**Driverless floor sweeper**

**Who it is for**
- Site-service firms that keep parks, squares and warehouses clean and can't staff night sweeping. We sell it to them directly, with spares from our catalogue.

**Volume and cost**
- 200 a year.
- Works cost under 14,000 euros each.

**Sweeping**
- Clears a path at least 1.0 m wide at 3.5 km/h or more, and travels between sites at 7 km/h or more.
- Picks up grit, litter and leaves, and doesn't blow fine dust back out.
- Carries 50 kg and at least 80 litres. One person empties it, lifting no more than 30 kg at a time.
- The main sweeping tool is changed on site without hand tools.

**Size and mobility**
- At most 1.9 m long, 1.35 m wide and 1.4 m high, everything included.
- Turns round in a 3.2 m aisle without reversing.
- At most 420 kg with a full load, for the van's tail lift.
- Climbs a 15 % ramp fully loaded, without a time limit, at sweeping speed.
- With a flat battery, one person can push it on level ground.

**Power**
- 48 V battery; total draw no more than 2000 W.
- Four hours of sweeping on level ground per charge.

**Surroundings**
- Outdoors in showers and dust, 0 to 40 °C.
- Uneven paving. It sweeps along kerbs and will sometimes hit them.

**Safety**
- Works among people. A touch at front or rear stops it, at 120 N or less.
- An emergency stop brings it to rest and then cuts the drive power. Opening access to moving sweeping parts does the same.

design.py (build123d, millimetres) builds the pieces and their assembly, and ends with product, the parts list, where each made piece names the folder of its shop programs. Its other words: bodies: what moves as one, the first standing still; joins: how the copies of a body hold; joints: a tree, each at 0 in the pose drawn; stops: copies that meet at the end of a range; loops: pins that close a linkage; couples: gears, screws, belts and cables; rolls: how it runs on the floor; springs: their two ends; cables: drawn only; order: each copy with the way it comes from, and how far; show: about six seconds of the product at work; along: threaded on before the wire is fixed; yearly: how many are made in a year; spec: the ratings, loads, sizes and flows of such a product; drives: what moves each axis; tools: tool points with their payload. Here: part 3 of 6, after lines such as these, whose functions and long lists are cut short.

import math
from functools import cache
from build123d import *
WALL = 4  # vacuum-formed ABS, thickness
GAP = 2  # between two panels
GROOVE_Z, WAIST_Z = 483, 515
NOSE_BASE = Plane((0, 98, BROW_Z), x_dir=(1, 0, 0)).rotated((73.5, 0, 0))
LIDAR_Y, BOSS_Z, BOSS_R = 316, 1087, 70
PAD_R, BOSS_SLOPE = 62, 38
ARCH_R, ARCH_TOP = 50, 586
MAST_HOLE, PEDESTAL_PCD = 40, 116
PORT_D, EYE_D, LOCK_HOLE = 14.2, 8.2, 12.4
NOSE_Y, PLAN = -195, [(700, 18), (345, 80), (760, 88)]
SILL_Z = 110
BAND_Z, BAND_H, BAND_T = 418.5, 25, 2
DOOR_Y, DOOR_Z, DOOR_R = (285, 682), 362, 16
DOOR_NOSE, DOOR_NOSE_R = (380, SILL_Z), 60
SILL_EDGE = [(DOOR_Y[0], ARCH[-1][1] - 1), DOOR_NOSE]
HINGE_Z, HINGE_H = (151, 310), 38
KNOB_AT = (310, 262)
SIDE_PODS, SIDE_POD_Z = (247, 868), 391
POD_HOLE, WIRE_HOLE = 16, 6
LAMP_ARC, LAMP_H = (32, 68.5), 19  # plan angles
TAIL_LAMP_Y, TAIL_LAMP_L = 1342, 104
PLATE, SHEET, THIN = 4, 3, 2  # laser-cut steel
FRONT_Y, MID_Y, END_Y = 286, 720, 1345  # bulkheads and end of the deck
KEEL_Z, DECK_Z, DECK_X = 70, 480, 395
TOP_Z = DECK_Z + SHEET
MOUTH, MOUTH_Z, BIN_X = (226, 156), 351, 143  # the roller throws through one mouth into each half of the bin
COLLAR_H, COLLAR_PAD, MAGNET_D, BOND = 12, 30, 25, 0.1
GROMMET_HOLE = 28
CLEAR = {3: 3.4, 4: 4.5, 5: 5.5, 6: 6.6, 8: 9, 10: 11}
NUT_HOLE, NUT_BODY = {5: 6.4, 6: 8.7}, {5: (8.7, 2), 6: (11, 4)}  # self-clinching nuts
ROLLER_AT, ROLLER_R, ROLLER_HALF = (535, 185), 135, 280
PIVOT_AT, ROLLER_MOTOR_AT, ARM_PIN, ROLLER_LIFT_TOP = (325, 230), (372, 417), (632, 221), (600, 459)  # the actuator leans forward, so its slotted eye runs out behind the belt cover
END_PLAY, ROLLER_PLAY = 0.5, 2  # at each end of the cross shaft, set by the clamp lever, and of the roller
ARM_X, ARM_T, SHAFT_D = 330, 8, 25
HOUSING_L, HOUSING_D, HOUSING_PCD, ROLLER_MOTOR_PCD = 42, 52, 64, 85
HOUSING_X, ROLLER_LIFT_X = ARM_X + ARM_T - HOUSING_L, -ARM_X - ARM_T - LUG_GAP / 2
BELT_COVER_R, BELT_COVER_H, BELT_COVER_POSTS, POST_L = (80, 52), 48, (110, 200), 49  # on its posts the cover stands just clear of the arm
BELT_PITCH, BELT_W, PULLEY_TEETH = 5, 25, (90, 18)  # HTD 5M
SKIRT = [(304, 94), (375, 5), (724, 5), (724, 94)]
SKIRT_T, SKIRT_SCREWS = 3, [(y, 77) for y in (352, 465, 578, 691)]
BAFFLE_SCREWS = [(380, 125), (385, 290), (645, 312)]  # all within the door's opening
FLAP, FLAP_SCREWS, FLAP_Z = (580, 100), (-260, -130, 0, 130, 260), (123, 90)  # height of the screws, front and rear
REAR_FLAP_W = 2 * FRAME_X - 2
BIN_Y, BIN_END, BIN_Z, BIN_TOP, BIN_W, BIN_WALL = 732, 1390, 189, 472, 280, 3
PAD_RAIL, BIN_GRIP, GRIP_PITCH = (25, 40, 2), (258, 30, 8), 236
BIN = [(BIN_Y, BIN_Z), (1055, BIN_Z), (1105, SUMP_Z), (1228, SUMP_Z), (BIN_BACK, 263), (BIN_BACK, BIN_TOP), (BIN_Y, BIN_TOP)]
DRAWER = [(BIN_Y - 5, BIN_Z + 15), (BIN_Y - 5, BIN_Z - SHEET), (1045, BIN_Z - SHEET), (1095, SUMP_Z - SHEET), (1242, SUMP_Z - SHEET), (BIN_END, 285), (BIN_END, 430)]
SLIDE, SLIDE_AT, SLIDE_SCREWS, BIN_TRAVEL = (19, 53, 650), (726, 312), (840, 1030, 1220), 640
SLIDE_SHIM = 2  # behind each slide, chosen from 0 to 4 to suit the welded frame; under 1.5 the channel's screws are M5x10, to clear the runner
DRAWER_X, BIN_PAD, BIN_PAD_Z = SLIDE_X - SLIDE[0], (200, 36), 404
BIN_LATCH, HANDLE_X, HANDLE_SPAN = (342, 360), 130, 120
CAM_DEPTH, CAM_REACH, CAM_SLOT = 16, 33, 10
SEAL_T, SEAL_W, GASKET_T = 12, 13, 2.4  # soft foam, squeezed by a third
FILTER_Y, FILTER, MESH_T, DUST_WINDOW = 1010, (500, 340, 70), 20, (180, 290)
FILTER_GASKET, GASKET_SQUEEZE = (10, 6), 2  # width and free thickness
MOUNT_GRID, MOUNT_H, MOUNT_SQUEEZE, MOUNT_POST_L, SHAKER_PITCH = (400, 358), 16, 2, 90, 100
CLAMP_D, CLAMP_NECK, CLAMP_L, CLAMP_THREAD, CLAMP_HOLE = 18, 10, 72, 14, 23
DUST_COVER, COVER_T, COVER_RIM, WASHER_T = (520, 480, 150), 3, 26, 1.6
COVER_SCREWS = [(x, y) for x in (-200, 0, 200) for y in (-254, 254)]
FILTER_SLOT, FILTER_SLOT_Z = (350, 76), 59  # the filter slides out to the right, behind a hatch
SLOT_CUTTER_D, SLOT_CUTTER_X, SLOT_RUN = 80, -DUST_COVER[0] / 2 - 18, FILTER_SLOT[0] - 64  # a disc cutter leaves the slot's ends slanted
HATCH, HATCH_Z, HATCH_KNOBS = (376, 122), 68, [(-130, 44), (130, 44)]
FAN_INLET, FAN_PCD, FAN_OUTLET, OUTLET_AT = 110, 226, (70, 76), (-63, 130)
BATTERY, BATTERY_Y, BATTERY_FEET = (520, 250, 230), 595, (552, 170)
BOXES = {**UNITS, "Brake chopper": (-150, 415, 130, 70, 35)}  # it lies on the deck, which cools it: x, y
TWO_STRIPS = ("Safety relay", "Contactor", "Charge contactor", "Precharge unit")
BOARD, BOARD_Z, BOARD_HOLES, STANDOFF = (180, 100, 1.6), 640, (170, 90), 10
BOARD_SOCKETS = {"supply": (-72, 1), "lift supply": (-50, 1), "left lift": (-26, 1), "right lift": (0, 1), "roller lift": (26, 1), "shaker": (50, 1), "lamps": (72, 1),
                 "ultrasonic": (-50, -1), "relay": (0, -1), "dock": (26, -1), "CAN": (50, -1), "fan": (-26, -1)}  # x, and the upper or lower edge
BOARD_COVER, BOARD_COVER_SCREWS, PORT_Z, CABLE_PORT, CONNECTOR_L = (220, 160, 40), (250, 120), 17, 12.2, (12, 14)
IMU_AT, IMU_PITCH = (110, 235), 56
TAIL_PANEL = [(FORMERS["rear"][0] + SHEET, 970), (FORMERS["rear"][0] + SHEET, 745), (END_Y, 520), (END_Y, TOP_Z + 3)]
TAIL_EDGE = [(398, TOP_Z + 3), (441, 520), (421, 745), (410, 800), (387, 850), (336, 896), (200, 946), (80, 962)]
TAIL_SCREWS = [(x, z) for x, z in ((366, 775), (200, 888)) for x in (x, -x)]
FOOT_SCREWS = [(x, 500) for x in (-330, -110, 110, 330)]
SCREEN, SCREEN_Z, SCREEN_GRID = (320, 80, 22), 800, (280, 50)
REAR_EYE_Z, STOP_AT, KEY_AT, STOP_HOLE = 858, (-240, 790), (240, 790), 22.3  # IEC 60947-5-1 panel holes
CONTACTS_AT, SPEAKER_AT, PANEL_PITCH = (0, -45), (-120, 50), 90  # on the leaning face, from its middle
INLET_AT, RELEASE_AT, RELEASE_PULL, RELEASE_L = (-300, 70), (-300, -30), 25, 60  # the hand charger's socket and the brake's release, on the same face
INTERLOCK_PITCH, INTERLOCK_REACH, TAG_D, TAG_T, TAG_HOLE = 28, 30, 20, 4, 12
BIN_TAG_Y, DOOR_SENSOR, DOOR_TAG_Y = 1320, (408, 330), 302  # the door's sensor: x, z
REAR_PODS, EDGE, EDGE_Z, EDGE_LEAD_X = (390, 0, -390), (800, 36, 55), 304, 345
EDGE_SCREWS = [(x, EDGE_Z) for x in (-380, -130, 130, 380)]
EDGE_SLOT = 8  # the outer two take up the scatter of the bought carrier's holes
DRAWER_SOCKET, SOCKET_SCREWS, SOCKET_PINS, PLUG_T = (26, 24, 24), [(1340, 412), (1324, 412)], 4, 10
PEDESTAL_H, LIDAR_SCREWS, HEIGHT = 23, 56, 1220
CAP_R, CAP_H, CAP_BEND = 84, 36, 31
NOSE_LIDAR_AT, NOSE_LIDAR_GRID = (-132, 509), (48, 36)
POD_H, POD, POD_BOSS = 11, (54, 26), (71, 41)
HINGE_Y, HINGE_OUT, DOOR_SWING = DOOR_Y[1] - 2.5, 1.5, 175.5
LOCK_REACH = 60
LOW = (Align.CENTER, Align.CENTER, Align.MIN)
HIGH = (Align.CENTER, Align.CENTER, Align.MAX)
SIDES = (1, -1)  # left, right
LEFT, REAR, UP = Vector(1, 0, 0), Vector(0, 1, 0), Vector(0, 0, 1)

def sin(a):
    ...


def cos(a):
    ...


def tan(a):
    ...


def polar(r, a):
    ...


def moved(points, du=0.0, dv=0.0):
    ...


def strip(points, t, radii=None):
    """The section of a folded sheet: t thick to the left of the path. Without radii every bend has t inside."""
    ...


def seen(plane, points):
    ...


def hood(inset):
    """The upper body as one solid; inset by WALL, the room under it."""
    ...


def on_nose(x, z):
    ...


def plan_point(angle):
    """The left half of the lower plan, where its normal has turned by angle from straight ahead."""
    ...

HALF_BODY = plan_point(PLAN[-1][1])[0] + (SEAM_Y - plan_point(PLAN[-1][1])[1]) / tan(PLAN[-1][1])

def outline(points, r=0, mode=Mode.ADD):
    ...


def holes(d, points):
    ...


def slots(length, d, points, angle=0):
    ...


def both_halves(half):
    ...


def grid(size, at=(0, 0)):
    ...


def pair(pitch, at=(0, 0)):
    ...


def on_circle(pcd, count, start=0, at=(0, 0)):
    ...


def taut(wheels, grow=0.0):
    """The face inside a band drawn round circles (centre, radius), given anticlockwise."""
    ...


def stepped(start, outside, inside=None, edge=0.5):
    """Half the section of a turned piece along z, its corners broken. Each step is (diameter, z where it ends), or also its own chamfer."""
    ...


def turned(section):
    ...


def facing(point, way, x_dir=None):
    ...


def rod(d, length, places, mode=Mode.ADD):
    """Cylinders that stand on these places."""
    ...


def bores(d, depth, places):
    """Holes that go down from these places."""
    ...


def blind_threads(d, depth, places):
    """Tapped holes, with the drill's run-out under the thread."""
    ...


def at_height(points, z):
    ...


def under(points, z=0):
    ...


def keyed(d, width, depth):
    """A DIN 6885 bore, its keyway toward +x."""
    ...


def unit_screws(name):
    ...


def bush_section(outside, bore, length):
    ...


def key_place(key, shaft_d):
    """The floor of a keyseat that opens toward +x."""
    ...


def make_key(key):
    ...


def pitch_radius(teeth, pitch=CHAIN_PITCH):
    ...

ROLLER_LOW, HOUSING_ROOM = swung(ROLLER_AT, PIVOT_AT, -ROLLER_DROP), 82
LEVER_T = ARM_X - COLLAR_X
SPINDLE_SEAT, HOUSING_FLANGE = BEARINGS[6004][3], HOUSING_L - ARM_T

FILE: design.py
def spindle_spacer_section():
    return bush_section(26, 20.2, HOUSING_L - 2 * SPINDLE_SEAT)


def make_spindle_spacer():
    return turned(spindle_spacer_section())


CORE_END, LUG_Z, PULLEY_L = ROLLER_HALF + ROLLER_PLAY - HOUSING_X, ROLLER_HALF - 15 - HOUSING_X, 33
SPINDLE_KEY = (6, 6, 20, HOUSING_L + 17)
SPINDLE_END = {"idler": HOUSING_L - 0.5, "drive": HOUSING_L + PULLEY_L - 0.5}

def spindle_section(which):
    return stepped(CORE_END - 30, [(39.7, CORE_END, 1.5), (47, CORE_END + 6), (26, 0), (19.99, SPINDLE_END[which])])


def spindle(which):
    with BuildPart() as part:
        revolve(spindle_section(which), Axis.Z)
        bores(8, 50, [facing((25, 0, LUG_Z), LEFT)])
        blind_threads(8, 18, [(0, 0, SPINDLE_END[which])])
    return part.part


def make_idler_spindle():
    return spindle("idler")


def make_drive_spindle():
    with BuildPart() as part:
        add(spindle("drive"))
        add(key_place(SPINDLE_KEY, 20) * make_key(SPINDLE_KEY), mode=Mode.SUBTRACT)
    return part.part


def make_spring_pin():
    """ISO 8752, as it sits closed in a drilled hole."""
    with BuildPart() as part:
        revolve(stepped(0, [(8.08, 60, 0.8)], [(5, 60, 0)]), Axis.Z)
        Box(1, 5, 60, align=(Align.CENTER, Align.MIN, Align.MIN), mode=Mode.SUBTRACT)
    return part.part


def make_roller():
    """Six V rows on a hollow core; each end takes a spindle and its cross pin."""
    with BuildPart() as part:
        Cylinder(45, 2 * ROLLER_HALF)
        Cylinder(20, 2 * ROLLER_HALF, mode=Mode.SUBTRACT)
        with Locations((0, 0, ROLLER_HALF), (0, 0, -ROLLER_HALF)):
            Box(64, 9, 44, mode=Mode.SUBTRACT)
        tuft = Solid.make_loft([Wire.make_rect(w, h, Plane.YZ.offset(r)) for r, w, h in ((43, 6, 10), (ROLLER_R - 0.2, 12, 26))])
        with Locations(*[Pos(0, 0, z) * Rot(0, 0, 60 * row + abs(z) / 7) for row in range(6) for z in range(-255, 256, 34)]):
            add(tuft)
    return part.part


PULLEY_R = [pitch_radius(teeth, BELT_PITCH) - 0.57 for teeth in PULLEY_TEETH]


def pulley(which, bore, key):
    """The belt runs between z = 5 and PULLEY_L - 2."""
    with BuildPart() as part:
        with BuildSketch(Plane.XY.offset(5)):
            Circle(PULLEY_R[which])
            with PolarLocations(PULLEY_R[which] - 0.6, PULLEY_TEETH[which]):
                Circle(1.6, mode=Mode.SUBTRACT)
        extrude(amount=PULLEY_L - 7)
        rod(2 * PULLEY_R[which] + 6, 2, [(0, 0, 3), (0, 0, PULLEY_L - 2)])
        if which == 0:
            bores(2 * PULLEY_R[0] - 20, 20, [(0, 0, 20)])
            rod(26, 8, [(0, 0, 0)])
            rod(42, 14, [(0, 0, 6.5)])
        else:
            rod(26, 9, [(0, 0, PULLEY_L)])
        with BuildSketch():
            Circle(100)
            keyed(bore, *key)
        extrude(amount=60, mode=Mode.INTERSECT)
    return part.part


def make_roller_pulley():
    return pulley(0, 20, (6, 2.8))


PULLEY_SCREW = facing((0, 13, PULLEY_L + 4.5), REAR)


def make_motor_pulley():
    with BuildPart() as part:
        add(pulley(1, 14, (5, 2.3)))
        bores(5, 10, [PULLEY_SCREW])
    return part.part


def make_belt():
    wheels = list(zip((ROLLER_AT, ROLLER_MOTOR_AT), PULLEY_R))
    with BuildPart() as part:
        with BuildSketch(Plane.YZ):
            add(taut(wheels, 2.2))
            add(taut(wheels, 0.03), mode=Mode.SUBTRACT)
        extrude(amount=BELT_W / 2, both=True)
    return part.part


def belt_cover_body(grow):
    """About the roller's axis, x toward the motor; grown by the wall, the cover's outside."""
    ends = [(0, 0), (math.dist(ROLLER_AT, ROLLER_MOTOR_AT), 0)]
    with BuildPart() as part:
        with BuildSketch(Plane.XY.offset(-20)):
            add(taut(list(zip(ends, BELT_COVER_R)), grow + 20 * tan(3)))
        extrude(amount=BELT_COVER_H + 20 + grow, taper=3)
        fillet(part.faces().sort_by(Axis.Z)[-1].edges(), 6 + grow)
    return part.part


def make_belt_cover():
    with BuildPart() as part:
        add(belt_cover_body(COVER_T))
        add(belt_cover_body(0), mode=Mode.SUBTRACT)
        split(bisect_by=Plane.XY)
        bores(CLEAR[6], COVER_T, [(along, 0, BELT_COVER_H + COVER_T) for along in BELT_COVER_POSTS])
    return part.part


def make_roller_motor():
    with BuildPart() as part:
        Cylinder(55, 160, align=LOW)
        fillet(part.edges().sort_by(Axis.Z)[-1], 10)
        rod(18, 10, [(0, 0, 160)])  # gland
        bores(14.2, 20, under([(0, 0)]))
        bores(6, 12, under(on_circle(ROLLER_MOTOR_PCD, 4, 45)))
    return part.part


def make_baffle():
    """It shuts the roller's window in the side plate, and carries the skirt. It passes the door's opening, its foot under the sill."""
    with BuildPart() as part:
        with BuildSketch(Plane.YZ):
            outline([(300, 100), (335, 57), (724, 57), (724, 102), (681, 102), (681, 335), (470, 335), (365, 305), (365, 165)])
            add(taut([(ROLLER_AT, 32), (ROLLER_LOW, 32)]), mode=Mode.SUBTRACT)
            holes(CLEAR[6], BAFFLE_SCREWS)
            holes(NUT_HOLE[6], SKIRT_SCREWS)
        extrude(amount=SHEET / 2, both=True)
    return part.part


def make_skirt():
    with BuildPart() as part:
        with BuildSketch(Plane.YZ):
            outline(SKIRT)
            holes(CLEAR[6], SKIRT_SCREWS)
            holes(HOUSING_ROOM, [ROLLER_LOW])
        extrude(amount=SKIRT_T / 2, both=True)
    return part.part


def make_skirt_strip():
    with BuildPart() as part:
        with BuildSketch(Plane.YZ):
            outline([(310, 92), (336, 60), (722, 60), (722, 92)], 2)
            holes(CLEAR[6], SKIRT_SCREWS)
            holes(HOUSING_ROOM, [ROLLER_LOW])
        extrude(amount=SHEET / 2, both=True)
    return part.part


def flap_blank(height, t, width=FLAP[0]):
    with BuildPart() as part:
        with BuildSketch():
            with Locations((0, 14 - height / 2)):
                RectangleRounded(width, height, 3)
            holes(CLEAR[6], [(x, 0) for x in FLAP_SCREWS])
        extrude(amount=t)
    return part.part


def make_flap():
    return flap_blank(FLAP[1], SKIRT_T)


def make_rear_flap():
    return flap_blank(FLAP[1], SKIRT_T, REAR_FLAP_W)


def make_flap_strip():
    return flap_blank(28, SHEET)


# ---------------------------------------------------------------- bin and dust filter
HANDLE_SCREWS = [point for s in SIDES for point in pair(HANDLE_SPAN, (s * HANDLE_X, BIN_LATCH[1]))]
BIN_MOUTH, BIN_VENT = (MOUTH[0] + 6, MOUTH[1] + 6), (DUST_WINDOW[0] + 10, DUST_WINDOW[1] + 10)  # each is wider than the opening that feeds it
SLIDE_HOLES = [(y - SLIDE_AT[0] - SLIDE[2] / 2, 0) for y in SLIDE_SCREWS]


def bin_body(inset):
    with BuildPart() as part:
        with BuildSketch(Plane.YZ):
            outline(BIN, 12)
            if inset:
                offset(amount=-inset)
        extrude(amount=BIN_W / 2 - inset, both=True)
        fillet(part.faces().filter_by(Plane.YZ).edges(), 10 - inset)
    return part.part


def make_bin():
    """One half of the bin. It is carried by the grip across its vent, and tipped out through its mouth."""
    with BuildPart() as part:
        add(bin_body(0))
        add(bin_body(BIN_WALL), mode=Mode.SUBTRACT)
        for plane, size in ((Plane((0, BIN_Y, MOUTH_Z), x_dir=LEFT, z_dir=-REAR), BIN_MOUTH), (Plane((0, FILTER_Y, BIN_TOP)), BIN_VENT)):
            with BuildSketch(plane):
                RectangleRounded(*size, 9)
            extrude(amount=-2 * BIN_WALL, mode=Mode.SUBTRACT)
        bores(CLEAR[6], BIN_WALL, at_height(pair(GRIP_PITCH, (0, FILTER_Y)), BIN_TOP))
        bores(TAG_HOLE, BIN_WALL, [(0, BIN_TAG_Y, BIN_TOP)])
    return part.part


def make_bin_grip():
    """Its ends bear under the roof, next to the walls."""
    with BuildPart() as part:
        with BuildSketch():
            RectangleRounded(*BIN_GRIP[:2], 8)
            holes(6, pair(GRIP_PITCH))
        extrude(amount=BIN_GRIP[2])
    return part.part


def make_drawer_floor():
    with BuildPart() as part:
        with BuildSketch(Plane.YZ):
            add(strip(DRAWER, SHEET))
        extrude(amount=DRAWER_X - SHEET, both=True)
        with BuildSketch(Plane.XY.offset(BIN_Z)):
            with Locations(*pair(2 * BIN_X, (0, 885))):
                RectangleRounded(180, 220, 20)
        extrude(amount=-SHEET, mode=Mode.SUBTRACT)
        for d, points in ((CLEAR[8], HANDLE_SCREWS), (CLEAR[5], EDGE_SCREWS[1:3]), (POD_HOLE, [(REAR_PODS[1], SIDE_POD_Z)])):
            bores(d, SHEET, [facing((x, BIN_END, z), REAR) for x, z in points])
    return part.part


def make_drawer_side():
    top = SLIDE_AT[1] + SLIDE[1] / 2
    with BuildPart() as part:
        with BuildSketch(Plane.YZ):
            outline([(DRAWER[0][0], top), *DRAWER[1:], (BIN_END - 20, DRAWER[-1][1]), (1290, top)])
            outline([(780, 215), (1220, 215), (1220, 275), (780, 275)], 20, Mode.SUBTRACT)
            holes(CLEAR[5], [(y, SLIDE_AT[1]) for y in SLIDE_SCREWS])
        extrude(amount=SHEET / 2, both=True)
    return part.part


def make_slide_channel():
    """Its back on z = 0, its length along x."""
    with BuildPart() as part:
        Box(SLIDE[2], SLIDE[1], SLIDE[0] - 2, align=LOW)
        with Locations((0, 0, 7)):
            Box(SLIDE[2], SLIDE[1] - 8, 7, align=LOW, mode=Mode.SUBTRACT)
            Box(SLIDE[2], SLIDE[1] - 18, SLIDE[0], align=LOW, mode=Mode.SUBTRACT)
        bores(5, 7, under(SLIDE_HOLES))
    return part.part


def make_slide_runner():
    with BuildPart() as part:
        with Locations((0, 0, 7.1)):
            Box(SLIDE[2], SLIDE[1] - 8.2, 6.8, align=LOW)
            Box(SLIDE[2], SLIDE[1] - 20, SLIDE[0] - 7.1, align=LOW)
        bores(5, 9, at_height(SLIDE_HOLES, SLIDE[0]))
    return part.part


def make_slide_shim():
    """It packs the gap between a slide and its side plate."""
    first, last, z = SLIDE_SCREWS[0] - 20, SLIDE_SCREWS[-1] + 20, SLIDE_AT[1]
    with BuildPart() as part:
        with BuildSketch(Plane.YZ):
            outline([(first, z - 20), (last, z - 20), (last, z + 20), (first, z + 20)], 3)
            holes(CLEAR[6], [(y, z) for y in SLIDE_SCREWS])
        extrude(amount=SLIDE_SHIM / 2, both=True)
    return part.part


def make_drawer_buffer():
    return turned(stepped(-3, [(10, 0, 0)]))


def make_pad_rail():
    """It holds a half of the bin forward of the panel's lip, so that the half lifts straight out."""
    depth, height, wall = PAD_RAIL
    with BuildPart() as part:
        with BuildSketch():
            Rectangle(depth, height)
            Rectangle(depth - 2 * wall, height - 2 * wall, mode=Mode.SUBTRACT)
        extrude(amount=BIN_PAD[0] / 2, both=True)
    return part.part


def make_bin_pad():
    """It presses a half of the bin onto its mouth seal, and takes up the moulding's length."""
    with BuildPart() as part:
        with BuildSketch():
            RectangleRounded(*BIN_PAD, 4)
        extrude(amount=SEAL_T)
    return part.part


def make_bin_panel():
    with BuildPart() as part:
        with BuildSketch(Plane.YZ):
            add(strip([(BIN_END - 29, DECK_Z), (BIN_END, 446), (BIN_END, 275), (BIN_END - 42, 230)], THIN))
        extrude(amount=HALF_BODY - WALL - GAP, both=True)
        with BuildSketch(Plane.XZ.offset(-END_Y + 20)):
            outline(both_halves([(HALF_BODY, 200), (HALF_BODY, 420), (442, 440), (442, 500)]))
        extrude(amount=-100, mode=Mode.INTERSECT)
        with BuildSketch(Plane((0, BIN_END, 446), x_dir=-LEFT, z_dir=(0, DECK_Z - 446, 29))):
            for s in SIDES:
                outline([(s * 442, 2), (s * 444, 2), (s * 444, 50), (s * 358, 50)])
        extrude(amount=2 * THIN, both=True, mode=Mode.SUBTRACT)
        for d, points in ((CLEAR[8], HANDLE_SCREWS), (16.3, both_halves([BIN_LATCH])), (CLEAR[5], EDGE_SCREWS[1:3]), (CLEAR[8], [(EDGE_LEAD_X, EDGE_Z)]),
                          (POD_HOLE, [(x, SIDE_POD_Z) for x in REAR_PODS])):
            bores(d, THIN, [facing((x, BIN_END + THIN, z), REAR) for x, z in points])
        with BuildSketch(Plane.XZ.offset(-BIN_END)):
            with Locations(EDGE_SCREWS[0], EDGE_SCREWS[-1]):
                SlotOverall(EDGE_SLOT, CLEAR[5])
        extrude(amount=-THIN, mode=Mode.SUBTRACT)
    return part.part


def make_handle():
    with BuildPart() as part:
        with BuildSketch(Plane.XZ):
            add(strip(both_halves([(7 - HANDLE_SPAN / 2, 0), (7 - HANDLE_SPAN / 2, 26)]), 14, [6, 6]))
        extrude(amount=9, both=True)
        bores(8, 14, under(pair(HANDLE_SPAN)))
    return part.part


def make_mouth_seal():
    with BuildPart() as part:
        with BuildSketch():
            RectangleRounded(BIN_MOUTH[0] + 2 * SEAL_W, BIN_MOUTH[1] + 2 * SEAL_W, 9 + SEAL_W)
            RectangleRounded(*BIN_MOUTH, 9, mode=Mode.SUBTRACT)
        extrude(amount=SEAL_T)
    return part.part


def make_deck_seal():
    """A thin lip that wipes the bin's roof as the drawer moves; it is drawn straight, not bent aside."""
    w, h = BIN_VENT[0] + 10, BIN_VENT[1] + 10
    with BuildPart() as part:
        for width, depth in ((10, 2), (1.2, DECK_Z - BIN_TOP + 0.3)):
            with BuildSketch():
                RectangleRounded(w + 2 * width, h + 2 * width, 20 + width)
                RectangleRounded(w, h, 20, mode=Mode.SUBTRACT)
            extrude(amount=depth)
    return part.part


def make_mesh_guard():
    """It keeps stones, glass and leaves off the pleats."""
    with BuildPart() as part:
        Box(*FILTER[:2], MESH_T, align=LOW)
        with Locations((0, 0, 1.5)):
            Box(FILTER[0] - 32, FILTER[1] - 40, MESH_T, align=LOW, mode=Mode.SUBTRACT)
        with BuildSketch():
            with GridLocations(26, 30, 18, 10):
                Rectangle(24, 28)
        extrude(amount=1.5, mode=Mode.SUBTRACT)
    return part.part


def make_filter():
    with BuildPart() as part:
        Box(*FILTER, align=LOW)
        with BuildSketch(Plane.XZ):  # pleats
            with GridLocations(20, 0, 23, 1):
                Polygon((-8, 0), (8, 0), (0, FILTER[2] - 6), align=None)
            with Locations((0, FILTER[2])), GridLocations(20, 0, 22, 1):
                Polygon((-8, 0), (0, 6 - FILTER[2]), (8, 0), align=None)
        extrude(amount=FILTER[1] / 2 - 20, both=True, mode=Mode.SUBTRACT)
    return part.part


def make_shaker_frame():
    """It is clamped on the filter. With the knobs slack it floats above its posts, and its turned-up end leads the filter in."""
    with BuildPart() as part:
        with BuildSketch(Plane.XZ):
            add(strip([(-246, 8), (-228, 0), (228, 0)], SHEET))
        extrude(amount=MOUNT_GRID[1] / 2 + 14, both=True)
        with BuildSketch():
            with Locations(*[(x, y) for x in range(-172, 173, 43) for y in (-108, 108)]):
                SlotOverall(134, 34, rotation=90)
            with Locations(*pair(290)):
                SlotOverall(130, 56)
        extrude(amount=SHEET, mode=Mode.SUBTRACT)
        bores(CLEAR[10], SHEET, at_height(grid(MOUNT_GRID), SHEET))
        bores(5, SHEET, at_height(pair(SHAKER_PITCH), SHEET))
    return part.part


FILTER_Z = MESH_T + FILTER_GASKET[1] - GASKET_SQUEEZE
FILTER_TOP = FILTER_Z + FILTER[2]


def make_filter_gasket():
    width, t = FILTER_GASKET
    with BuildPart() as part:
        with BuildSketch():
            RectangleRounded(FILTER[0] - 6, FILTER[1] - 10, 4 + width)
            RectangleRounded(FILTER[0] - 6 - 2 * width, FILTER[1] - 10 - 2 * width, 4, mode=Mode.SUBTRACT)
        extrude(amount=t)
    return part.part


def make_mount_post():
    with BuildPart() as part:
        with BuildSketch():
            RegularPolygon(6.5, 6, major_radius=False)
        extrude(amount=MOUNT_POST_L)
        Cylinder(3, 8, align=HIGH)
        rod(6, 12, [(0, 0, MOUNT_POST_L)])
    return part.part


def make_rubber_mount():
    """Drawn at its free height."""
    return make_ring(CLAMP_NECK + 0.5, 20, MOUNT_H)


CLAMP_ENDS = [Pos(0, 0, CLAMP_L), *under([(0, 0)])]


def clamp_spindle_section():
    return stepped(0, [(CLAMP_NECK, FILTER_TOP + SHEET + MOUNT_H - MOUNT_SQUEEZE - MOUNT_POST_L), (CLAMP_D, CLAMP_L)])


def make_clamp_spindle():
    """It is screwed down until it seats on its post, which sets the squeeze; five turns back free the filter."""
    with BuildPart() as part:
        revolve(clamp_spindle_section(), Axis.Z)
        blind_threads(6, CLAMP_THREAD, CLAMP_ENDS)
    return part.part


def make_shaker_motor():
    with BuildPart() as part:
        with BuildSketch():
            RectangleRounded(SHAKER_PITCH + 20, 50, 6)
            holes(CLEAR[5], pair(SHAKER_PITCH))
        extrude(amount=5)
        with Locations((0, 0, 25)):
            Cylinder(22, 120, rotation=(90, 0, 0))
        Box(40, 50, 14, align=LOW)
    return part.part


def star(d, lobes=7):
    with BuildSketch() as sketch:
        Circle(d / 2)
        holes(d * 0.3, on_circle(d * 1.08, lobes))
    return sketch.sketch


def make_star_knob(d, stud):
    with BuildPart() as part:
        extrude(Pos(0, 0, 10) * star(34), amount=12)
        Cylinder(8, 10, align=LOW)
        Cylinder(d / 2, stud, align=HIGH)
    return part.part


def tray_body(size, grow):
    """A formed tray's tool on its plate; grown by the wall, the tray's outside."""
    with BuildPart() as part:
        with BuildSketch():
            RectangleRounded(size[0] + 2 * grow, size[1] + 2 * grow, size[2] / 5 + 16 + grow)
        extrude(amount=size[2] + grow, taper=4)
        fillet(part.faces().sort_by(Axis.Z)[-1].edges(), 12 + grow)
        with Locations((0, 0, grow)):
            Box(size[0] + 4 * COVER_RIM, size[1] + 4 * COVER_RIM, 20, align=HIGH)
        fillet(part.faces().filter_by(Plane.XY).sort_by(Axis.Z)[1].inner_wires()[0].edges(), 6 - grow)
    return part.part


def tray(size):
    with BuildPart() as part:
        add(tray_body(size, COVER_T))
        add(tray_body(size, 0), mode=Mode.SUBTRACT)
        Box(size[0] + 2 * COVER_RIM, size[1] + 2 * COVER_RIM, 2 * size[2], align=LOW, mode=Mode.INTERSECT)
    return part.part


DUST_TOP = DUST_COVER[2] + COVER_T
SHAKER_LEAD = (-200, -100)


def tray_wall(size, way, along, z):
    """The outside of a tray's wall that faces that way; its y runs up the wall."""
    half = abs(way.X * size[0] + way.Y * size[1]) / 2 + COVER_T - z * tan(4)
    return Plane(way * half + UP.cross(way) * along + UP * z, x_dir=UP.cross(way), z_dir=way * cos(4) + UP * sin(4))


HATCH_SEAT = tray_wall(DUST_COVER, -LEFT, 0, HATCH_Z)


def make_dust_cover():
    with BuildPart() as part:
        add(tray(DUST_COVER))
        bores(FAN_INLET, COVER_T, [(0, 0, DUST_TOP)])
        bores(CLEAR[5], COVER_T, at_height(on_circle(FAN_PCD, 3, 30), DUST_TOP))
        bores(CABLE_PORT, COVER_T, at_height([SHAKER_LEAD], DUST_TOP))
        bores(CLAMP_HOLE, COVER_T, at_height(grid(MOUNT_GRID), DUST_TOP))
        bores(CLEAR[6], COVER_T, at_height(COVER_SCREWS, COVER_T))
        bores(9, COVER_T + 1, [HATCH_SEAT.location * Pos(point) for point in HATCH_KNOBS])
        with BuildSketch(Plane.XY.offset(FILTER_SLOT_Z)):
            with Locations((SLOT_CUTTER_X, 0)):
                SlotCenterToCenter(SLOT_RUN, SLOT_CUTTER_D, rotation=90)
        extrude(amount=FILTER_SLOT[1] / 2, both=True, mode=Mode.SUBTRACT)
    return part.part


def make_filter_hatch():
    with BuildPart() as part:
        with BuildSketch():
            RectangleRounded(*HATCH, 6)
            holes(CLEAR[6], HATCH_KNOBS)
        extrude(amount=SHEET)
    return part.part


def make_hatch_gasket():
    with BuildPart() as part:
        with BuildSketch():
            RectangleRounded(*HATCH, 6)
            with Locations((0, FILTER_SLOT_Z - HATCH_Z)):
                RectangleRounded(*FILTER_SLOT, 6, mode=Mode.SUBTRACT)
            holes(14, HATCH_KNOBS)
        extrude(amount=GASKET_T)
    return part.part


def make_rivet_nut():
    """As set in the cover's wall; its head stops the gasket's squeeze."""
    return turned(stepped(-11, [(9, -COVER_T - 2), (12, -COVER_T), (9, 0), (13, WASHER_T)], [(6, WASHER_T)], 0.2))


def make_cover_gasket():
    """A washer in each notch stops the squeeze."""
    with BuildPart() as part:
        with BuildSketch():
            RectangleRounded(DUST_COVER[0] + 2 * COVER_RIM, DUST_COVER[1] + 2 * COVER_RIM, 4)
            RectangleRounded(DUST_COVER[0] + 10, DUST_COVER[1] + 10, 51, mode=Mode.SUBTRACT)
            slots(33, 13, [(x, y + math.copysign(10, y)) for x, y in COVER_SCREWS], 90)
        extrude(amount=GASKET_T)
    return part.part


def make_fan_housing():
    """A scroll with its inlet below and its outlet toward +y."""
    with BuildPart() as part:
        with BuildSketch():
            Circle(98)
            with Locations((OUTLET_AT[0], OUTLET_AT[1] / 2)):
                Rectangle(FAN_OUTLET[0], OUTLET_AT[1])
        extrude(amount=FAN_OUTLET[1])
        with BuildSketch(Plane.XY.offset(3)):
            Circle(95)
            with Locations((OUTLET_AT[0], 70)):
                Rectangle(64, 140)
        extrude(amount=70, mode=Mode.SUBTRACT)
        with Locations((OUTLET_AT[0], OUTLET_AT[1] - 2, 0)), GridLocations(10, 0, 6, 1):
            Box(2, 4, 76, align=LOW)  # finger guard
        with BuildSketch():
            with PolarLocations(FAN_PCD / 2 - 6, 3, 30):
                SlotOverall(30, 18)
        extrude(amount=10)
        rod(70, 12, [(0, 0, 76)])  # motor and its driver
        with BuildSketch():  # the inlet, behind a grille
            Circle(FAN_INLET / 2)
            with GridLocations(10, 0, 10, 1):
                Rectangle(2, FAN_INLET, mode=Mode.SUBTRACT)
        extrude(amount=3, mode=Mode.SUBTRACT)
        bores(10.1, 13, [(0, 0, 86)])
        bores(5, 10, under(on_circle(FAN_PCD, 3, 30)))
    return part.part


def make_fan_impeller():
    with BuildPart() as part:
        rod(150, 3, [(0, 0, 66)])
        rod(10, 19.9, [(0, 0, 66)])
        with BuildSketch(Plane.XY.offset(8)):
            with PolarLocations(58, 11):
                Rectangle(38, 2, rotation=40)
        extrude(amount=58)
    return part.part


# ---------------------------------------------------------------- door, latches, tail panel
def make_door():
    """Its outside on z = 0; x runs rearward and y up."""
    with BuildPart() as part:
        with BuildSketch() as sketch:
            outline([(DOOR_Y[0], DOOR_Z), *SILL_EDGE, (DOOR_Y[1], SILL_Z), (DOOR_Y[1], DOOR_Z)])
            fillet(sketch.vertices().group_by(Axis.Y)[-1], DOOR_R)
            fillet(sketch.vertices().sort_by_distance(DOOR_NOSE)[0], DOOR_NOSE_R)
            with Locations(*[(DOOR_Y[1], z) for z in HINGE_Z]):
                Rectangle(15, HINGE_H + 1, mode=Mode.SUBTRACT)
            holes(16.3, [KNOB_AT])
        extrude(amount=-WALL)
    return part.part


def hinge_leaf(way, knuckles):
    """The pin lies along z; +y is outward."""
    depth = -HINGE_OUT - WALL - BOND
    with BuildPart() as part:
        with BuildSketch():
            outline([(way * 4.6, depth), (way * 32, depth), (way * 32, depth - 2), (way * 4.6, depth - 2)])
        extrude(amount=HINGE_H / 2, both=True)
        for z, length in knuckles:
            with BuildSketch(Plane.XY.offset(z)):
                Circle(4)
                outline([(way, 0), (way * 3.5, 0), (way * 3.5, depth), (way * 6, depth), (way * 6, depth - 2), (way, depth - 2)])
            extrude(amount=length / 2, both=True)
    return part.part


def make_fixed_leaf():
    with BuildPart() as part:
        add(hinge_leaf(1, [(s * (HINGE_H / 2 - 5), 10) for s in SIDES]))
        Cylinder(2, HINGE_H)
    return part.part


def make_door_leaf():
    with BuildPart() as part:
        add(hinge_leaf(-1, [(0, HINGE_H - 20.2)]))
        Cylinder(2.05, HINGE_H, mode=Mode.SUBTRACT)
    return part.part


def make_latch_housing():
    return turned(stepped(1 - CAM_DEPTH, [(16, 0), (22, 3)], [(10.1, 3)]))


def make_latch_knob():
    with BuildPart() as part:
        extrude(Pos(0, 0, 7) * star(34), amount=9)
        rod(14, 4, [(0, 0, 3.1)])
        rod(10, CAM_DEPTH + 4, [(0, 0, -CAM_DEPTH)])
        with Locations((0, 0, -CAM_DEPTH)):
            Box(7, 7, PLATE - 0.2, align=HIGH)
        bores(5, 12, under([(0, 0)], 0.2 - CAM_DEPTH - PLATE))
    return part.part


def make_latch_cam():
    with BuildPart() as part:
        with BuildSketch():
            add(taut([((0, 0), 12), ((6 - CAM_REACH, 0), 6)]))
            Rectangle(7.25, 7.25, mode=Mode.SUBTRACT)
        extrude(amount=PLATE)
    return part.part


LOCK_L = LOCK_REACH + WALL + PLATE + 6


def make_panel_lock():
    with BuildPart() as part:
        revolve(stepped(-LOCK_L, [(6, -20), (12, 0), (18, 2.5)]), Axis.Z)
        with BuildSketch(Plane.XY.offset(2.5)):
            Circle(5.5)
            RegularPolygon(4, 3, mode=Mode.SUBTRACT)
        extrude(amount=-5, mode=Mode.SUBTRACT)
    return part.part


TAIL_WAY = (Vector(0, *TAIL_PANEL[1]) - Vector(0, *TAIL_PANEL[2])).normalized()
TAIL_SLOPE = Plane((Vector(0, *TAIL_PANEL[1]) + Vector(0, *TAIL_PANEL[2])) / 2, x_dir=-LEFT, z_dir=TAIL_WAY.cross(LEFT)).offset(THIN)
TAIL_FACE = Plane((0, TAIL_PANEL[0][0] + THIN, 0), x_dir=-LEFT, z_dir=REAR)


def make_tail_panel():
    with BuildPart() as part:
        with BuildSketch(Plane.YZ):
            add(strip(TAIL_PANEL, THIN))
        extrude(amount=HALF_BODY, both=True)
        with BuildSketch(Plane.XZ.offset(-1200)):
            outline(both_halves(TAIL_EDGE))
        extrude(amount=-200, mode=Mode.INTERSECT)
        with BuildSketch(TAIL_SLOPE):
            with Locations((-OUTLET_AT[0], 33)), GridLocations(0, 10, 1, 9):
                SlotOverall(FAN_OUTLET[0] - 8, 7)  # the fan's duct ends here
            with Locations(SPEAKER_AT), HexLocations(5, 5, 4):
                Circle(2.5)
            with Locations(*pair(PANEL_PITCH, SPEAKER_AT), *pair(PANEL_PITCH, CONTACTS_AT)):
                Circle(CLEAR[5] / 2)
            with Locations(CONTACTS_AT):
                Circle(12)
            with Locations(INLET_AT, RELEASE_AT):
                Circle(STOP_HOLE / 2)
        extrude(amount=-THIN, mode=Mode.SUBTRACT)
        for d, points in ((CLEAR[5], TAIL_SCREWS + grid(SCREEN_GRID, (0, SCREEN_Z))), (16, [(0, SCREEN_Z)]), (PORT_D, [(0, REAR_EYE_Z)]), (STOP_HOLE, [STOP_AT, KEY_AT])):
            bores(d, THIN, [TAIL_FACE.location * Pos(point) for point in points])
        bores(CLEAR[5], THIN, [facing((x, END_Y + THIN, z), REAR) for x, z in FOOT_SCREWS])
    return part.part


FAN_AT = (0, FILTER_Y, TOP_Z + WASHER_T + DUST_TOP)


def make_exhaust_duct():
    """It takes the fan's air out through the tail; its floor falls toward the slots, so that rain runs back out."""
    (w, h), y, z = FAN_OUTLET, FILTER_Y + OUTLET_AT[1], FAN_AT[2]

    def run(start, inset, top):
        return [(start, z + inset), (1240, z + inset), (END_Y, z + inset - 45), (END_Y, z + top), (start, z + top)]

    with BuildPart() as part:
        with BuildSketch(Plane.YZ.offset(OUTLET_AT[0])):
            outline(run(y - 12, 0, h + 2))
        extrude(amount=w / 2 + 2, both=True)
        with BuildSketch(Plane.YZ.offset(OUTLET_AT[0])):
            outline(run(y - 12, 2, h))
        extrude(amount=w / 2, both=True, mode=Mode.SUBTRACT)
        with Locations((OUTLET_AT[0], y, z)):
            Box(w + 0.4, 12, h + 0.2, align=(Align.CENTER, Align.MAX, Align.MIN), mode=Mode.SUBTRACT)
        split(bisect_by=TAIL_SLOPE.offset(-THIN - 0.5), keep=Keep.BOTTOM)
    return part.part


def make_screen():
    with BuildPart() as part:
        with BuildSketch():
            RectangleRounded(*SCREEN[:2], 8)
        extrude(amount=SCREEN[2])
        Cylinder(7, 10, align=HIGH)
        bores(5, 10, under(grid(SCREEN_GRID)))
    return part.part


def make_charge_contacts():
    with BuildPart() as part:
        with BuildSketch():
            RectangleRounded(170, 56, 8)
        extrude(amount=16)
        with Locations(*at_height(pair(84), 16)):
            Box(60, 34, 3, align=LOW)
        Cylinder(11, 12, align=HIGH)
        bores(5, 10, under(pair(PANEL_PITCH)))
    return part.part


def make_speaker():
    with BuildPart() as part:
        with BuildSketch():
            RectangleRounded(PANEL_PITCH + 18, 76, 14)
            Circle(32, mode=Mode.SUBTRACT)
        extrude(amount=10)
        with Locations((0, 0, 10)):
            Cone(36, 22, 26, align=LOW)
        bores(5, 10, under(pair(PANEL_PITCH)))
    return part.part


def make_stop_button():
    return turned(stepped(-44, [(20, -16), (22, 0), (30, 6), (20, 14), (40, 28, 4)]))


def make_key_switch():
    with BuildPart() as part:
        revolve(stepped(-44, [(20, -16), (22, 0), (30, 10, 2)]), Axis.Z)
        with Locations((0, 0, 10)):
            Box(2, 8, 8, align=HIGH, mode=Mode.SUBTRACT)
    return part.part


def make_charge_inlet():
    """With its screw cap on."""
    return turned(stepped(-40, [(20, -16), (22, 0), (34, 6), (30, 22, 2)]))


def make_release_housing():
    with BuildPart() as part:
        revolve(stepped(-RELEASE_L, [(18, -16), (22, 0), (30, 8, 2)]), Axis.Z)
        bores(10.1, 48, [(0, 0, 8)])
    return part.part

def make_release_handle():
    """Pulled out, it holds the brake open and breaks the stop circuit."""
    with BuildPart() as part:
        rod(10, 52, [(0, 0, -39.9)])
        rod(16, 24, [(0, 0, 8)])
        with Locations((0, 0, 34)):
            Cylinder(9, 60, rotation=(0, 90, 0))
    return part.part


# ---------------------------------------------------------------- sensors and lamps
PEDESTAL_WEB = 8


def pedestal_section():
    return stepped(0, [(132, 9, 1), (105, PEDESTAL_H, 1)], [(76, PEDESTAL_H - PEDESTAL_WEB), (20, PEDESTAL_H)])


def make_pedestal():
    with BuildPart() as part:
        revolve(pedestal_section(), Axis.Z)
        bores(CLEAR[6], 9, at_height(on_circle(PEDESTAL_PCD, 4, 45), 9))
        bores(CLEAR[5], PEDESTAL_WEB, at_height(pair(LIDAR_SCREWS), PEDESTAL_H))
    return part.part


LIDAR_BASE_H, LIDAR_WINDOW_H = 26, 44


def make_lidar_base():
    with BuildPart() as part:
        Cylinder(51, LIDAR_BASE_H, align=LOW)
        with Locations((0, 0, 4)), PolarLocations(51, 31, -44, 268, endpoint=True):
            Box(6, 4, LIDAR_BASE_H - 9, align=LOW, mode=Mode.SUBTRACT)  # cooling fins
        Cylinder(8, 12, align=HIGH)
        bores(5, 10, under(pair(LIDAR_SCREWS)))
    return part.part


def make_lidar_window():
    with BuildPart() as part:
        Cylinder(48.5, HEIGHT - THIN - BOND - BOSS_Z - PEDESTAL_H - LIDAR_BASE_H, align=LOW)
        revolve(stepped(LIDAR_WINDOW_H, [(102, LIDAR_WINDOW_H + 5), (99, LIDAR_WINDOW_H + 6), (102, LIDAR_WINDOW_H + 16)]), Axis.Z)  # the lid and its seam
    return part.part


def make_lidar_cap():
    with BuildPart() as part:
        with BuildSketch(Plane.XZ):
            add(strip([(0, -THIN), (CAP_R, -THIN), (CAP_R, CAP_H - THIN)], THIN, [CAP_BEND]))
        revolve(axis=Axis.Z)
    return part.part


NOSE_LIDAR = Plane((0, *NOSE_LIDAR_AT), x_dir=LEFT, z_dir=(0, -1, 1))


def make_lidar_cowl():
    """It lines the arch in the nose, and its sloping floor carries the lidar."""
    (y, z), foot = NOSE_LIDAR_AT, GROOVE_Z + 3
    arch = seen(NOSE_BASE, [on_nose(0, ARCH_TOP)])[0][1] - ARCH_R
    floor = [(y + 32, ARCH_TOP + 20), (y + 32, z + 32), (y - z + foot + 3, foot + 3)]

    def prism(r):
        with BuildPart() as block:
            with BuildSketch(NOSE_BASE):
                with Locations((0, arch - 50)):
                    SlotCenterToCenter(100, 2 * r, rotation=90)
            extrude(amount=200)
        return block.part

    with BuildPart() as part:
        with Locations((0, y + 32 + WALL, foot)):
            Box(140, 100, 130, align=(Align.CENTER, Align.MAX, Align.MIN))
        add(prism(ARCH_R), mode=Mode.SUBTRACT)
        with BuildSketch(Plane.YZ):
            add(strip(floor, WALL, [2]))
        extrude(amount=70, both=True)
        add(prism(ARCH_R + 8), mode=Mode.INTERSECT)
        add(Pos(0, 2 * BOND, BOND) * hood(WALL), mode=Mode.INTERSECT)
        with BuildSketch(NOSE_LIDAR):
            RectangleRounded(72, 56, 4)
        extrude(amount=-WALL)
        bores(CLEAR[4], WALL, [NOSE_LIDAR.location * Pos(point) for point in grid(NOSE_LIDAR_GRID)])
        bores(14, WALL, [NOSE_LIDAR.location])
    return part.part


def make_nose_lidar():
    with BuildPart() as part:
        with BuildSketch() as base:
            Rectangle(65, 65)
            chamfer(base.vertices(), 7)
        extrude(amount=34)
        with Locations((0, 0, 34)):
            Cone(31, 27, 7, align=LOW)
            with PolarLocations(31, 4, 45):
                Box(7, 9, 7, align=LOW, mode=Mode.SUBTRACT)  # the collar's screw pockets
        with Locations((0, 0, 38)):
            Sphere(23)
        with Locations((0, 0, 58)):
            Torus(11.4, 0.7, mode=Mode.SUBTRACT)  # the seam round the dome's cap
        Cylinder(6, 12, align=HIGH)
        bores(4, 8, under(grid(NOSE_LIDAR_GRID)))
    return part.part


def make_camera(d):
    """The lens on z = 0, the body behind it."""
    with BuildPart() as part:
        Cylinder(d / 2, d + 8, align=HIGH)
        with Locations((0, 0, -d - 8)):
            Box(d + 16, d + 16, 20, align=HIGH)
        bores(d - 4, 1, [(0, 0, 0)])
    return part.part


def make_lens_ring():
    return turned(stepped(0, [(14, 1.2)], [(11, 1.2)], 0.2))


def make_antenna():
    with BuildPart() as part:
        with BuildSketch(Plane.XZ):
            with BuildLine():
                dome_line = ThreePointArc((PAD_R - 4, 7), (32, 20), (0, 25))
                Polyline(dome_line @ 1, (0, -20), (6.5, -20), (6.5, 0), (PAD_R - 7, 0), (PAD_R - 4, 1), dome_line @ 0)
            make_face()
        revolve(axis=Axis.Z)
    return part.part


def pod_socket(grow):
    """The room for the sensor; grown by the wall, the socket's outside."""
    with BuildPart() as part:
        with BuildSketch(Plane.XY.offset(POD_H - 7 - grow)):
            SlotOverall(POD[0] + 0.2 + 2 * grow, POD[1] + 0.2 + 2 * grow, rotation=90)
        extrude(amount=12, taper=-1)
        fillet(part.faces().sort_by(Axis.Z)[0].edges(), 1 + grow)
    return part.part


def pod_hollow():
    """What the mould's core takes out of the boss's back."""
    with BuildPart() as part:
        with BuildSketch():
            SlotOverall(POD_BOSS[0] - 4.4, POD_BOSS[1] - 4.4, rotation=90)
        extrude(amount=6, taper=22)
        add(pod_socket(2), mode=Mode.SUBTRACT)
        fillet(part.faces().sort_by(Axis.Z)[-1].edges(), 0.4)
        Cone(7.1, 7, POD_H - 7, align=LOW)
    return part.part


def make_pod_boss():
    with BuildPart() as part:
        with BuildSketch():
            SlotOverall(*POD_BOSS, rotation=90)
        extrude(amount=POD_H, taper=22)
        add([pod_socket(0), pod_hollow()], mode=Mode.SUBTRACT)
    return part.part


def make_pod():
    with BuildPart() as part:
        with BuildSketch(Plane.XY.offset(POD_H - 6.95)):
            SlotOverall(*POD, rotation=90)
        extrude(amount=9.5)
        chamfer(part.faces().sort_by(Axis.Z)[0].edges(), 1)
        rod(21, 0.8, [(0, s * (POD[0] - POD[1]) / 2, POD_H + 2.55) for s in SIDES])  # transducers
        rod(12, 18, [(0, 0, POD_H - 24.95)])
    return part.part


CORNER_R = PLAN[1][0]
CORNER_AT = Vector(plan_point(PLAN[0][1])) - Vector(sin(PLAN[0][1]), -cos(PLAN[0][1])) * CORNER_R


def curved_strip(r, t, height, start, end, round_ends=()):
    """A strip on a cylinder about z, between two angles from +x; the ends named are rounded beyond their angle."""
    with BuildPart() as part:
        with BuildSketch(Plane.XZ.rotated((0, 0, start))):
            with Locations((r + t / 2, 0)):
                Rectangle(t + 4, height)
        revolve(axis=Axis.Z, revolution_arc=end - start)
        if round_ends:
            rod(height, t + 4, [facing((*polar(r - 2, a), 0), (*polar(1, a), 0), UP) for a in round_ends])
        with BuildSketch():
            Circle(r + t)
            Circle(r, mode=Mode.SUBTRACT)
        extrude(amount=height, both=True, mode=Mode.INTERSECT)
    return part.part


def make_centre_band():
    return curved_strip(PLAN[0][0] + BOND, BAND_T, BAND_H, 0.04 - PLAN[0][1], PLAN[0][1] - 0.04)


LAMP_ENDS = (LAMP_ARC[0] + 1.6, LAMP_ARC[1] - 1.6)


def make_corner_band():
    with BuildPart() as part:
        add(curved_strip(CORNER_R + BOND, BAND_T, BAND_H, PLAN[0][1] + 0.08, LAMP_ENDS[1], LAMP_ENDS[1:]))
        bores(WIRE_HOLE, 10, [facing((*polar(CORNER_R + 6, LAMP_ARC[1] - 4), 0), (*polar(1, LAMP_ARC[1] - 4), 0))])
    return part.part


def make_front_lamp():
    return curved_strip(CORNER_R + BAND_T + 2 * BOND, 2, LAMP_H, *LAMP_ENDS, LAMP_ENDS)


def make_tail_lamp():
    with BuildPart() as part:
        with BuildSketch():
            RectangleRounded(TAIL_LAMP_L, 21, 8)
        extrude(amount=5)
        fillet(part.faces().sort_by(Axis.Z)[-1].edges(), 2)
    return part.part


# ---------------------------------------------------------------- electrics
def make_battery():
    with BuildPart() as part:
        Box(*BATTERY, align=LOW)
        fillet(part.edges().filter_by(Axis.Z), 10)
        with BuildSketch():
            RectangleRounded(BATTERY_FEET[0] + 26, BATTERY_FEET[1] + 30, 8)
            holes(CLEAR[6], grid(BATTERY_FEET))
        extrude(amount=5)
        with Locations(*[(x, -BATTERY[1] / 2 - 10, BATTERY[2] - 35) for x in (-60, 60)]):
            Box(50, 20, 30)  # power and charge sockets
    return part.part


def make_unit(name):
    """A boxed unit on its flanges; the large ones are finned, and all have a plug strip at their top, some also at their foot."""
    x, z, width, height, depth = BOXES[name]
    with BuildPart() as part:
        with BuildSketch():
            RectangleRounded(width + 32, height, 4)
            holes(CLEAR[5], moved(unit_screws(name), -x, -z))
        extrude(amount=5)
        Box(width, height, abs(depth), align=LOW)
        Box(width, height, 3, align=LOW, mode=Mode.SUBTRACT)
        if width > 100 and height > 60:
            with Locations((0, -10, abs(depth))), GridLocations(12, 0, width // 12 - 1, 1):
                Box(6, height - 20, 16, mode=Mode.SUBTRACT)
        with Locations(*[(0, row * (height / 2 - 10), abs(depth)) for row in ((1, -1) if name in TWO_STRIPS else (1,))]):
            Box(width - 12, 14, 8, align=LOW)
    return part.part


def make_interlock_sensor():
    """Its head stands toward +y, and reads through its back or its tip."""
    with BuildPart() as part:
        with BuildSketch():
            RectangleRounded(INTERLOCK_PITCH + 16, 18, 3)
            holes(CLEAR[5], pair(INTERLOCK_PITCH))
        extrude(amount=5)
        with Locations((0, INTERLOCK_REACH + 11)):
            Box(INTERLOCK_PITCH + 16, INTERLOCK_REACH + 4, 14, align=(Align.CENTER, Align.MAX, Align.MIN))
    return part.part


def make_bin_tag():
    return turned(stepped(-BIN_WALL - 2, [(TAG_HOLE + 3, -BIN_WALL, 0.8), (TAG_HOLE, 0), (TAG_D, TAG_T)]))


def make_rear_edge():
    """A hollow rubber profile on an aluminium carrier; it stands on z = 0."""
    length, width, depth = EDGE
    with BuildPart() as part:
        with BuildSketch(Plane.YZ) as section:
            Rectangle(width, depth, align=(Align.CENTER, Align.MIN))
            fillet(section.vertices().group_by(Axis.Y)[-1], width / 2 - 2)
        extrude(amount=length / 2, both=True)
        rod(7, 8, [(EDGE_LEAD_X, 0, -8)])  # gland
        bores(5, 10, under([(x, 0) for x, _ in EDGE_SCREWS]))
    return part.part


SOCKET_AT = (BIN_END - PLUG_T - SOCKET_PINS - DRAWER_SOCKET[0] / 2, SOCKET_SCREWS[0][1])


def make_drawer_socket():
    """Its sprung pins face +x, and are drawn half pressed in."""
    screws = moved(SOCKET_SCREWS, -SOCKET_AT[0], -SOCKET_AT[1])
    with BuildPart() as part:
        with BuildSketch():
            Rectangle(8 - screws[1][0], DRAWER_SOCKET[1], align=(Align.MAX, Align.CENTER))
            holes(CLEAR[4], screws)
        extrude(amount=4)
        Box(*DRAWER_SOCKET, align=LOW)
        rod(2.5, SOCKET_PINS, [facing((DRAWER_SOCKET[0] / 2, y, DRAWER_SOCKET[2] / 2 + z), LEFT) for y in (-7.5, -2.5, 2.5, 7.5) for z in (-4, 4)])
    return part.part


def make_drawer_plug():
    with BuildPart() as part:
        Box(DRAWER_SOCKET[2] - 4, DRAWER_SOCKET[1], PLUG_T, align=LOW)
    return part.part


def make_imu():
    with BuildPart() as part:
        with BuildSketch():
            RectangleRounded(IMU_PITCH + 14, 40, 4)
            holes(CLEAR[4], pair(IMU_PITCH))
        extrude(amount=4)
        Box(40, 40, 22, align=LOW)
    return part.part


def make_control_board():
    with BuildPart() as part:
        with BuildSketch():
            RectangleRounded(*BOARD[:2], 3)
            holes(3.2, grid(BOARD_HOLES))
        extrude(amount=BOARD[2])
    return part.part


BOARD_PORTS = [tray_wall(BOARD_COVER, REAR * s, -s * x, PORT_Z).location for x, s in BOARD_SOCKETS.values()]


def make_board_cover():
    with BuildPart() as part:
        add(tray(BOARD_COVER))
        bores(CLEAR[5], COVER_T, at_height(grid(BOARD_COVER_SCREWS), COVER_T))
        bores(CABLE_PORT, COVER_T + 1, BOARD_PORTS)
    return part.part


def make_panel_connector():
    """An M12 x 1 barrel that goes in through the cover's wall; its sealed collar stands on z = 0."""
    with BuildPart() as part:
        rod(12, sum(CONNECTOR_L), [(0, 0, -CONNECTOR_L[0])])
        with BuildSketch():
            RegularPolygon(8, 6, major_radius=False)
        extrude(amount=3)
    return part.part


def make_board_gasket():
    """A washer in each hole stops the squeeze."""
    with BuildPart() as part:
        with BuildSketch():
            RectangleRounded(BOARD_COVER[0] + 2 * COVER_RIM, BOARD_COVER[1] + 2 * COVER_RIM, 4)
            RectangleRounded(BOARD_COVER[0] + 10, BOARD_COVER[1] + 10, 29, mode=Mode.SUBTRACT)
            holes(13, grid(BOARD_COVER_SCREWS))
        extrude(amount=GASKET_T)
    return part.part


def make_grommet(t=SHEET):
    return turned(stepped(-2, [(GROMMET_HOLE + 3, 0), (GROMMET_HOLE, t), (GROMMET_HOLE + 3, t + 2)], [(GROMMET_HOLE - 5, t + 2)], 0.4))


def make_spindle_grommet():
    """Its small lip goes through the dust cover; its bore is drawn at its free size."""
    return turned(stepped(-2, [(CLAMP_HOLE + 1.8, 0, 0.5), (CLAMP_HOLE, COVER_T), (CLAMP_HOLE + 5, COVER_T + 2)], [(CLAMP_D - 1, COVER_T + 2)], 0.4))


# ---------------------------------------------------------------- standard parts
def make_screw(standard):
    kind, size = standard.split()
    d, length = map(int, size[1:].split("x"))
    across = {5: 8, 6: 10, 8: 13, 10: 16}.get(d)
    with BuildPart() as part:
        revolve(stepped(-length, [(d, 0, 0)]), Axis.Z)
        chamfer(part.edges().sort_by(Axis.Z)[0], min(0.12 * d, 0.6))
        if kind == "ISO4017":
            with BuildSketch():
                RegularPolygon(across / 2, 6, major_radius=False)
            extrude(amount={6: 4, 8: 5.3, 10: 6.4}[d])
        else:
            top = 0 if kind == "ISO4026" else d if kind == "ISO4762" else 0.55 * d
            if kind == "ISO4762":
                Cylinder({3: 5.5, 4: 7, 5: 8.5, 6: 10, 8: 13, 10: 16}[d] / 2, top, align=LOW)
            elif kind == "ISO7380":
                Cylinder({5: 9.5, 6: 10.5, 8: 14}[d] / 2, top, align=LOW)
                fillet(part.edges().sort_by(Axis.Z)[-1], top * 0.8)
            with BuildSketch(Plane.XY.offset(top)):
                RegularPolygon(d * (0.4 if kind == "ISO4762" else 0.26), 6, major_radius=False)
            extrude(amount=-max(top, d) * 0.45, mode=Mode.SUBTRACT)
    return part.part


def make_nut(d, across, height, collar=0.0):
    with BuildPart() as part:
        with BuildSketch():
            RegularPolygon(across / 2, 6, major_radius=False)
        extrude(amount=height)
        revolve(stepped(0, [(across / cos(30) + 0.1, height, across * 0.075)]), Axis.Z, mode=Mode.INTERSECT)
        if collar:
            with Locations((0, 0, height)):
                Cone(across * 0.47, across * 0.4, collar, align=LOW)
        bores(d, height + collar, [(0, 0, height + collar)])
    return part.part


def make_ring(bore, outside, t):
    return turned(stepped(0, [(outside, t)], [(bore, t)] if bore else None, 0))


def make_dowel():
    return turned(stepped(0, [(8, ARM_T + LEVER_T, 0.8)]))


def make_clinch_nut(d):
    return turned(stepped(-0.9, [(NUT_HOLE[d], 0), NUT_BODY[d]], [(d, NUT_BODY[d][1])], 0))


SHELL_SCREW_L = 14


def make_shell_screw():
    """With its captive washer, which stands on z = 0."""
    with BuildPart() as part:
        with Locations((0, 0, WASHER_T)):
            add(make_screw(f"ISO4762 M6x{SHELL_SCREW_L}"))
        Cylinder(9, WASHER_T, align=LOW)
    return part.part


def make_bonding_collar():
    with BuildPart() as part:
        revolve(stepped(0, [(18, COLLAR_H - 1.5), (COLLAR_PAD, COLLAR_H)], edge=0), Axis.Z)
        bores(6, COLLAR_H - 2, under([(0, 0)]))
    return part.part


# ---------------------------------------------------------------- where each copy stands
PLACES = {}  # name: [(place, body, tag)]
HANDS = {"left": 1, "right": -1}


def put(name, places, body="frame", tag=None):
    PLACES.setdefault(name, []).extend((Location(at) if isinstance(at, tuple) else at, body, tag or body) for at in places)


def placed(name, piece):
    return [at * piece for at, _, _ in PLACES[name]]


def copies(name, tag=""):
    """The names of a piece's copies, or of those whose tag starts so."""
    return [f"{name}-{k + 1}" for k, (_, _, own) in enumerate(PLACES[name]) if own.startswith(tag)]


def one(name, tag=""):
    return copies(name, tag)[0]


def across(x, points, way=1):
    """Places on the plane x, for points (y, z); their z is way along x."""
    return [facing((x, y, z), LEFT * way, REAR) for y, z in points]


def on(place, points, z=0.0):
    return [place * Pos(u, v, z) for u, v in points]


def behind(place, points, depth=0.0):
    return [place * at for at in under(points, -depth)]


HERE, MIDDLE = Location(), [(0, 0)]


def clinched(name, places, plate, d, grip, tag=None):
    """Screws, and for each a clinch nut in the far face of that copy of a plate, grip under the head."""
    put(name, places, tag=tag)
    put(f"Clinch nut M{d}", [nut for at, _, _ in PLACES[name][-len(places):] for nut in behind(at, MIDDLE, grip)], tag=plate)
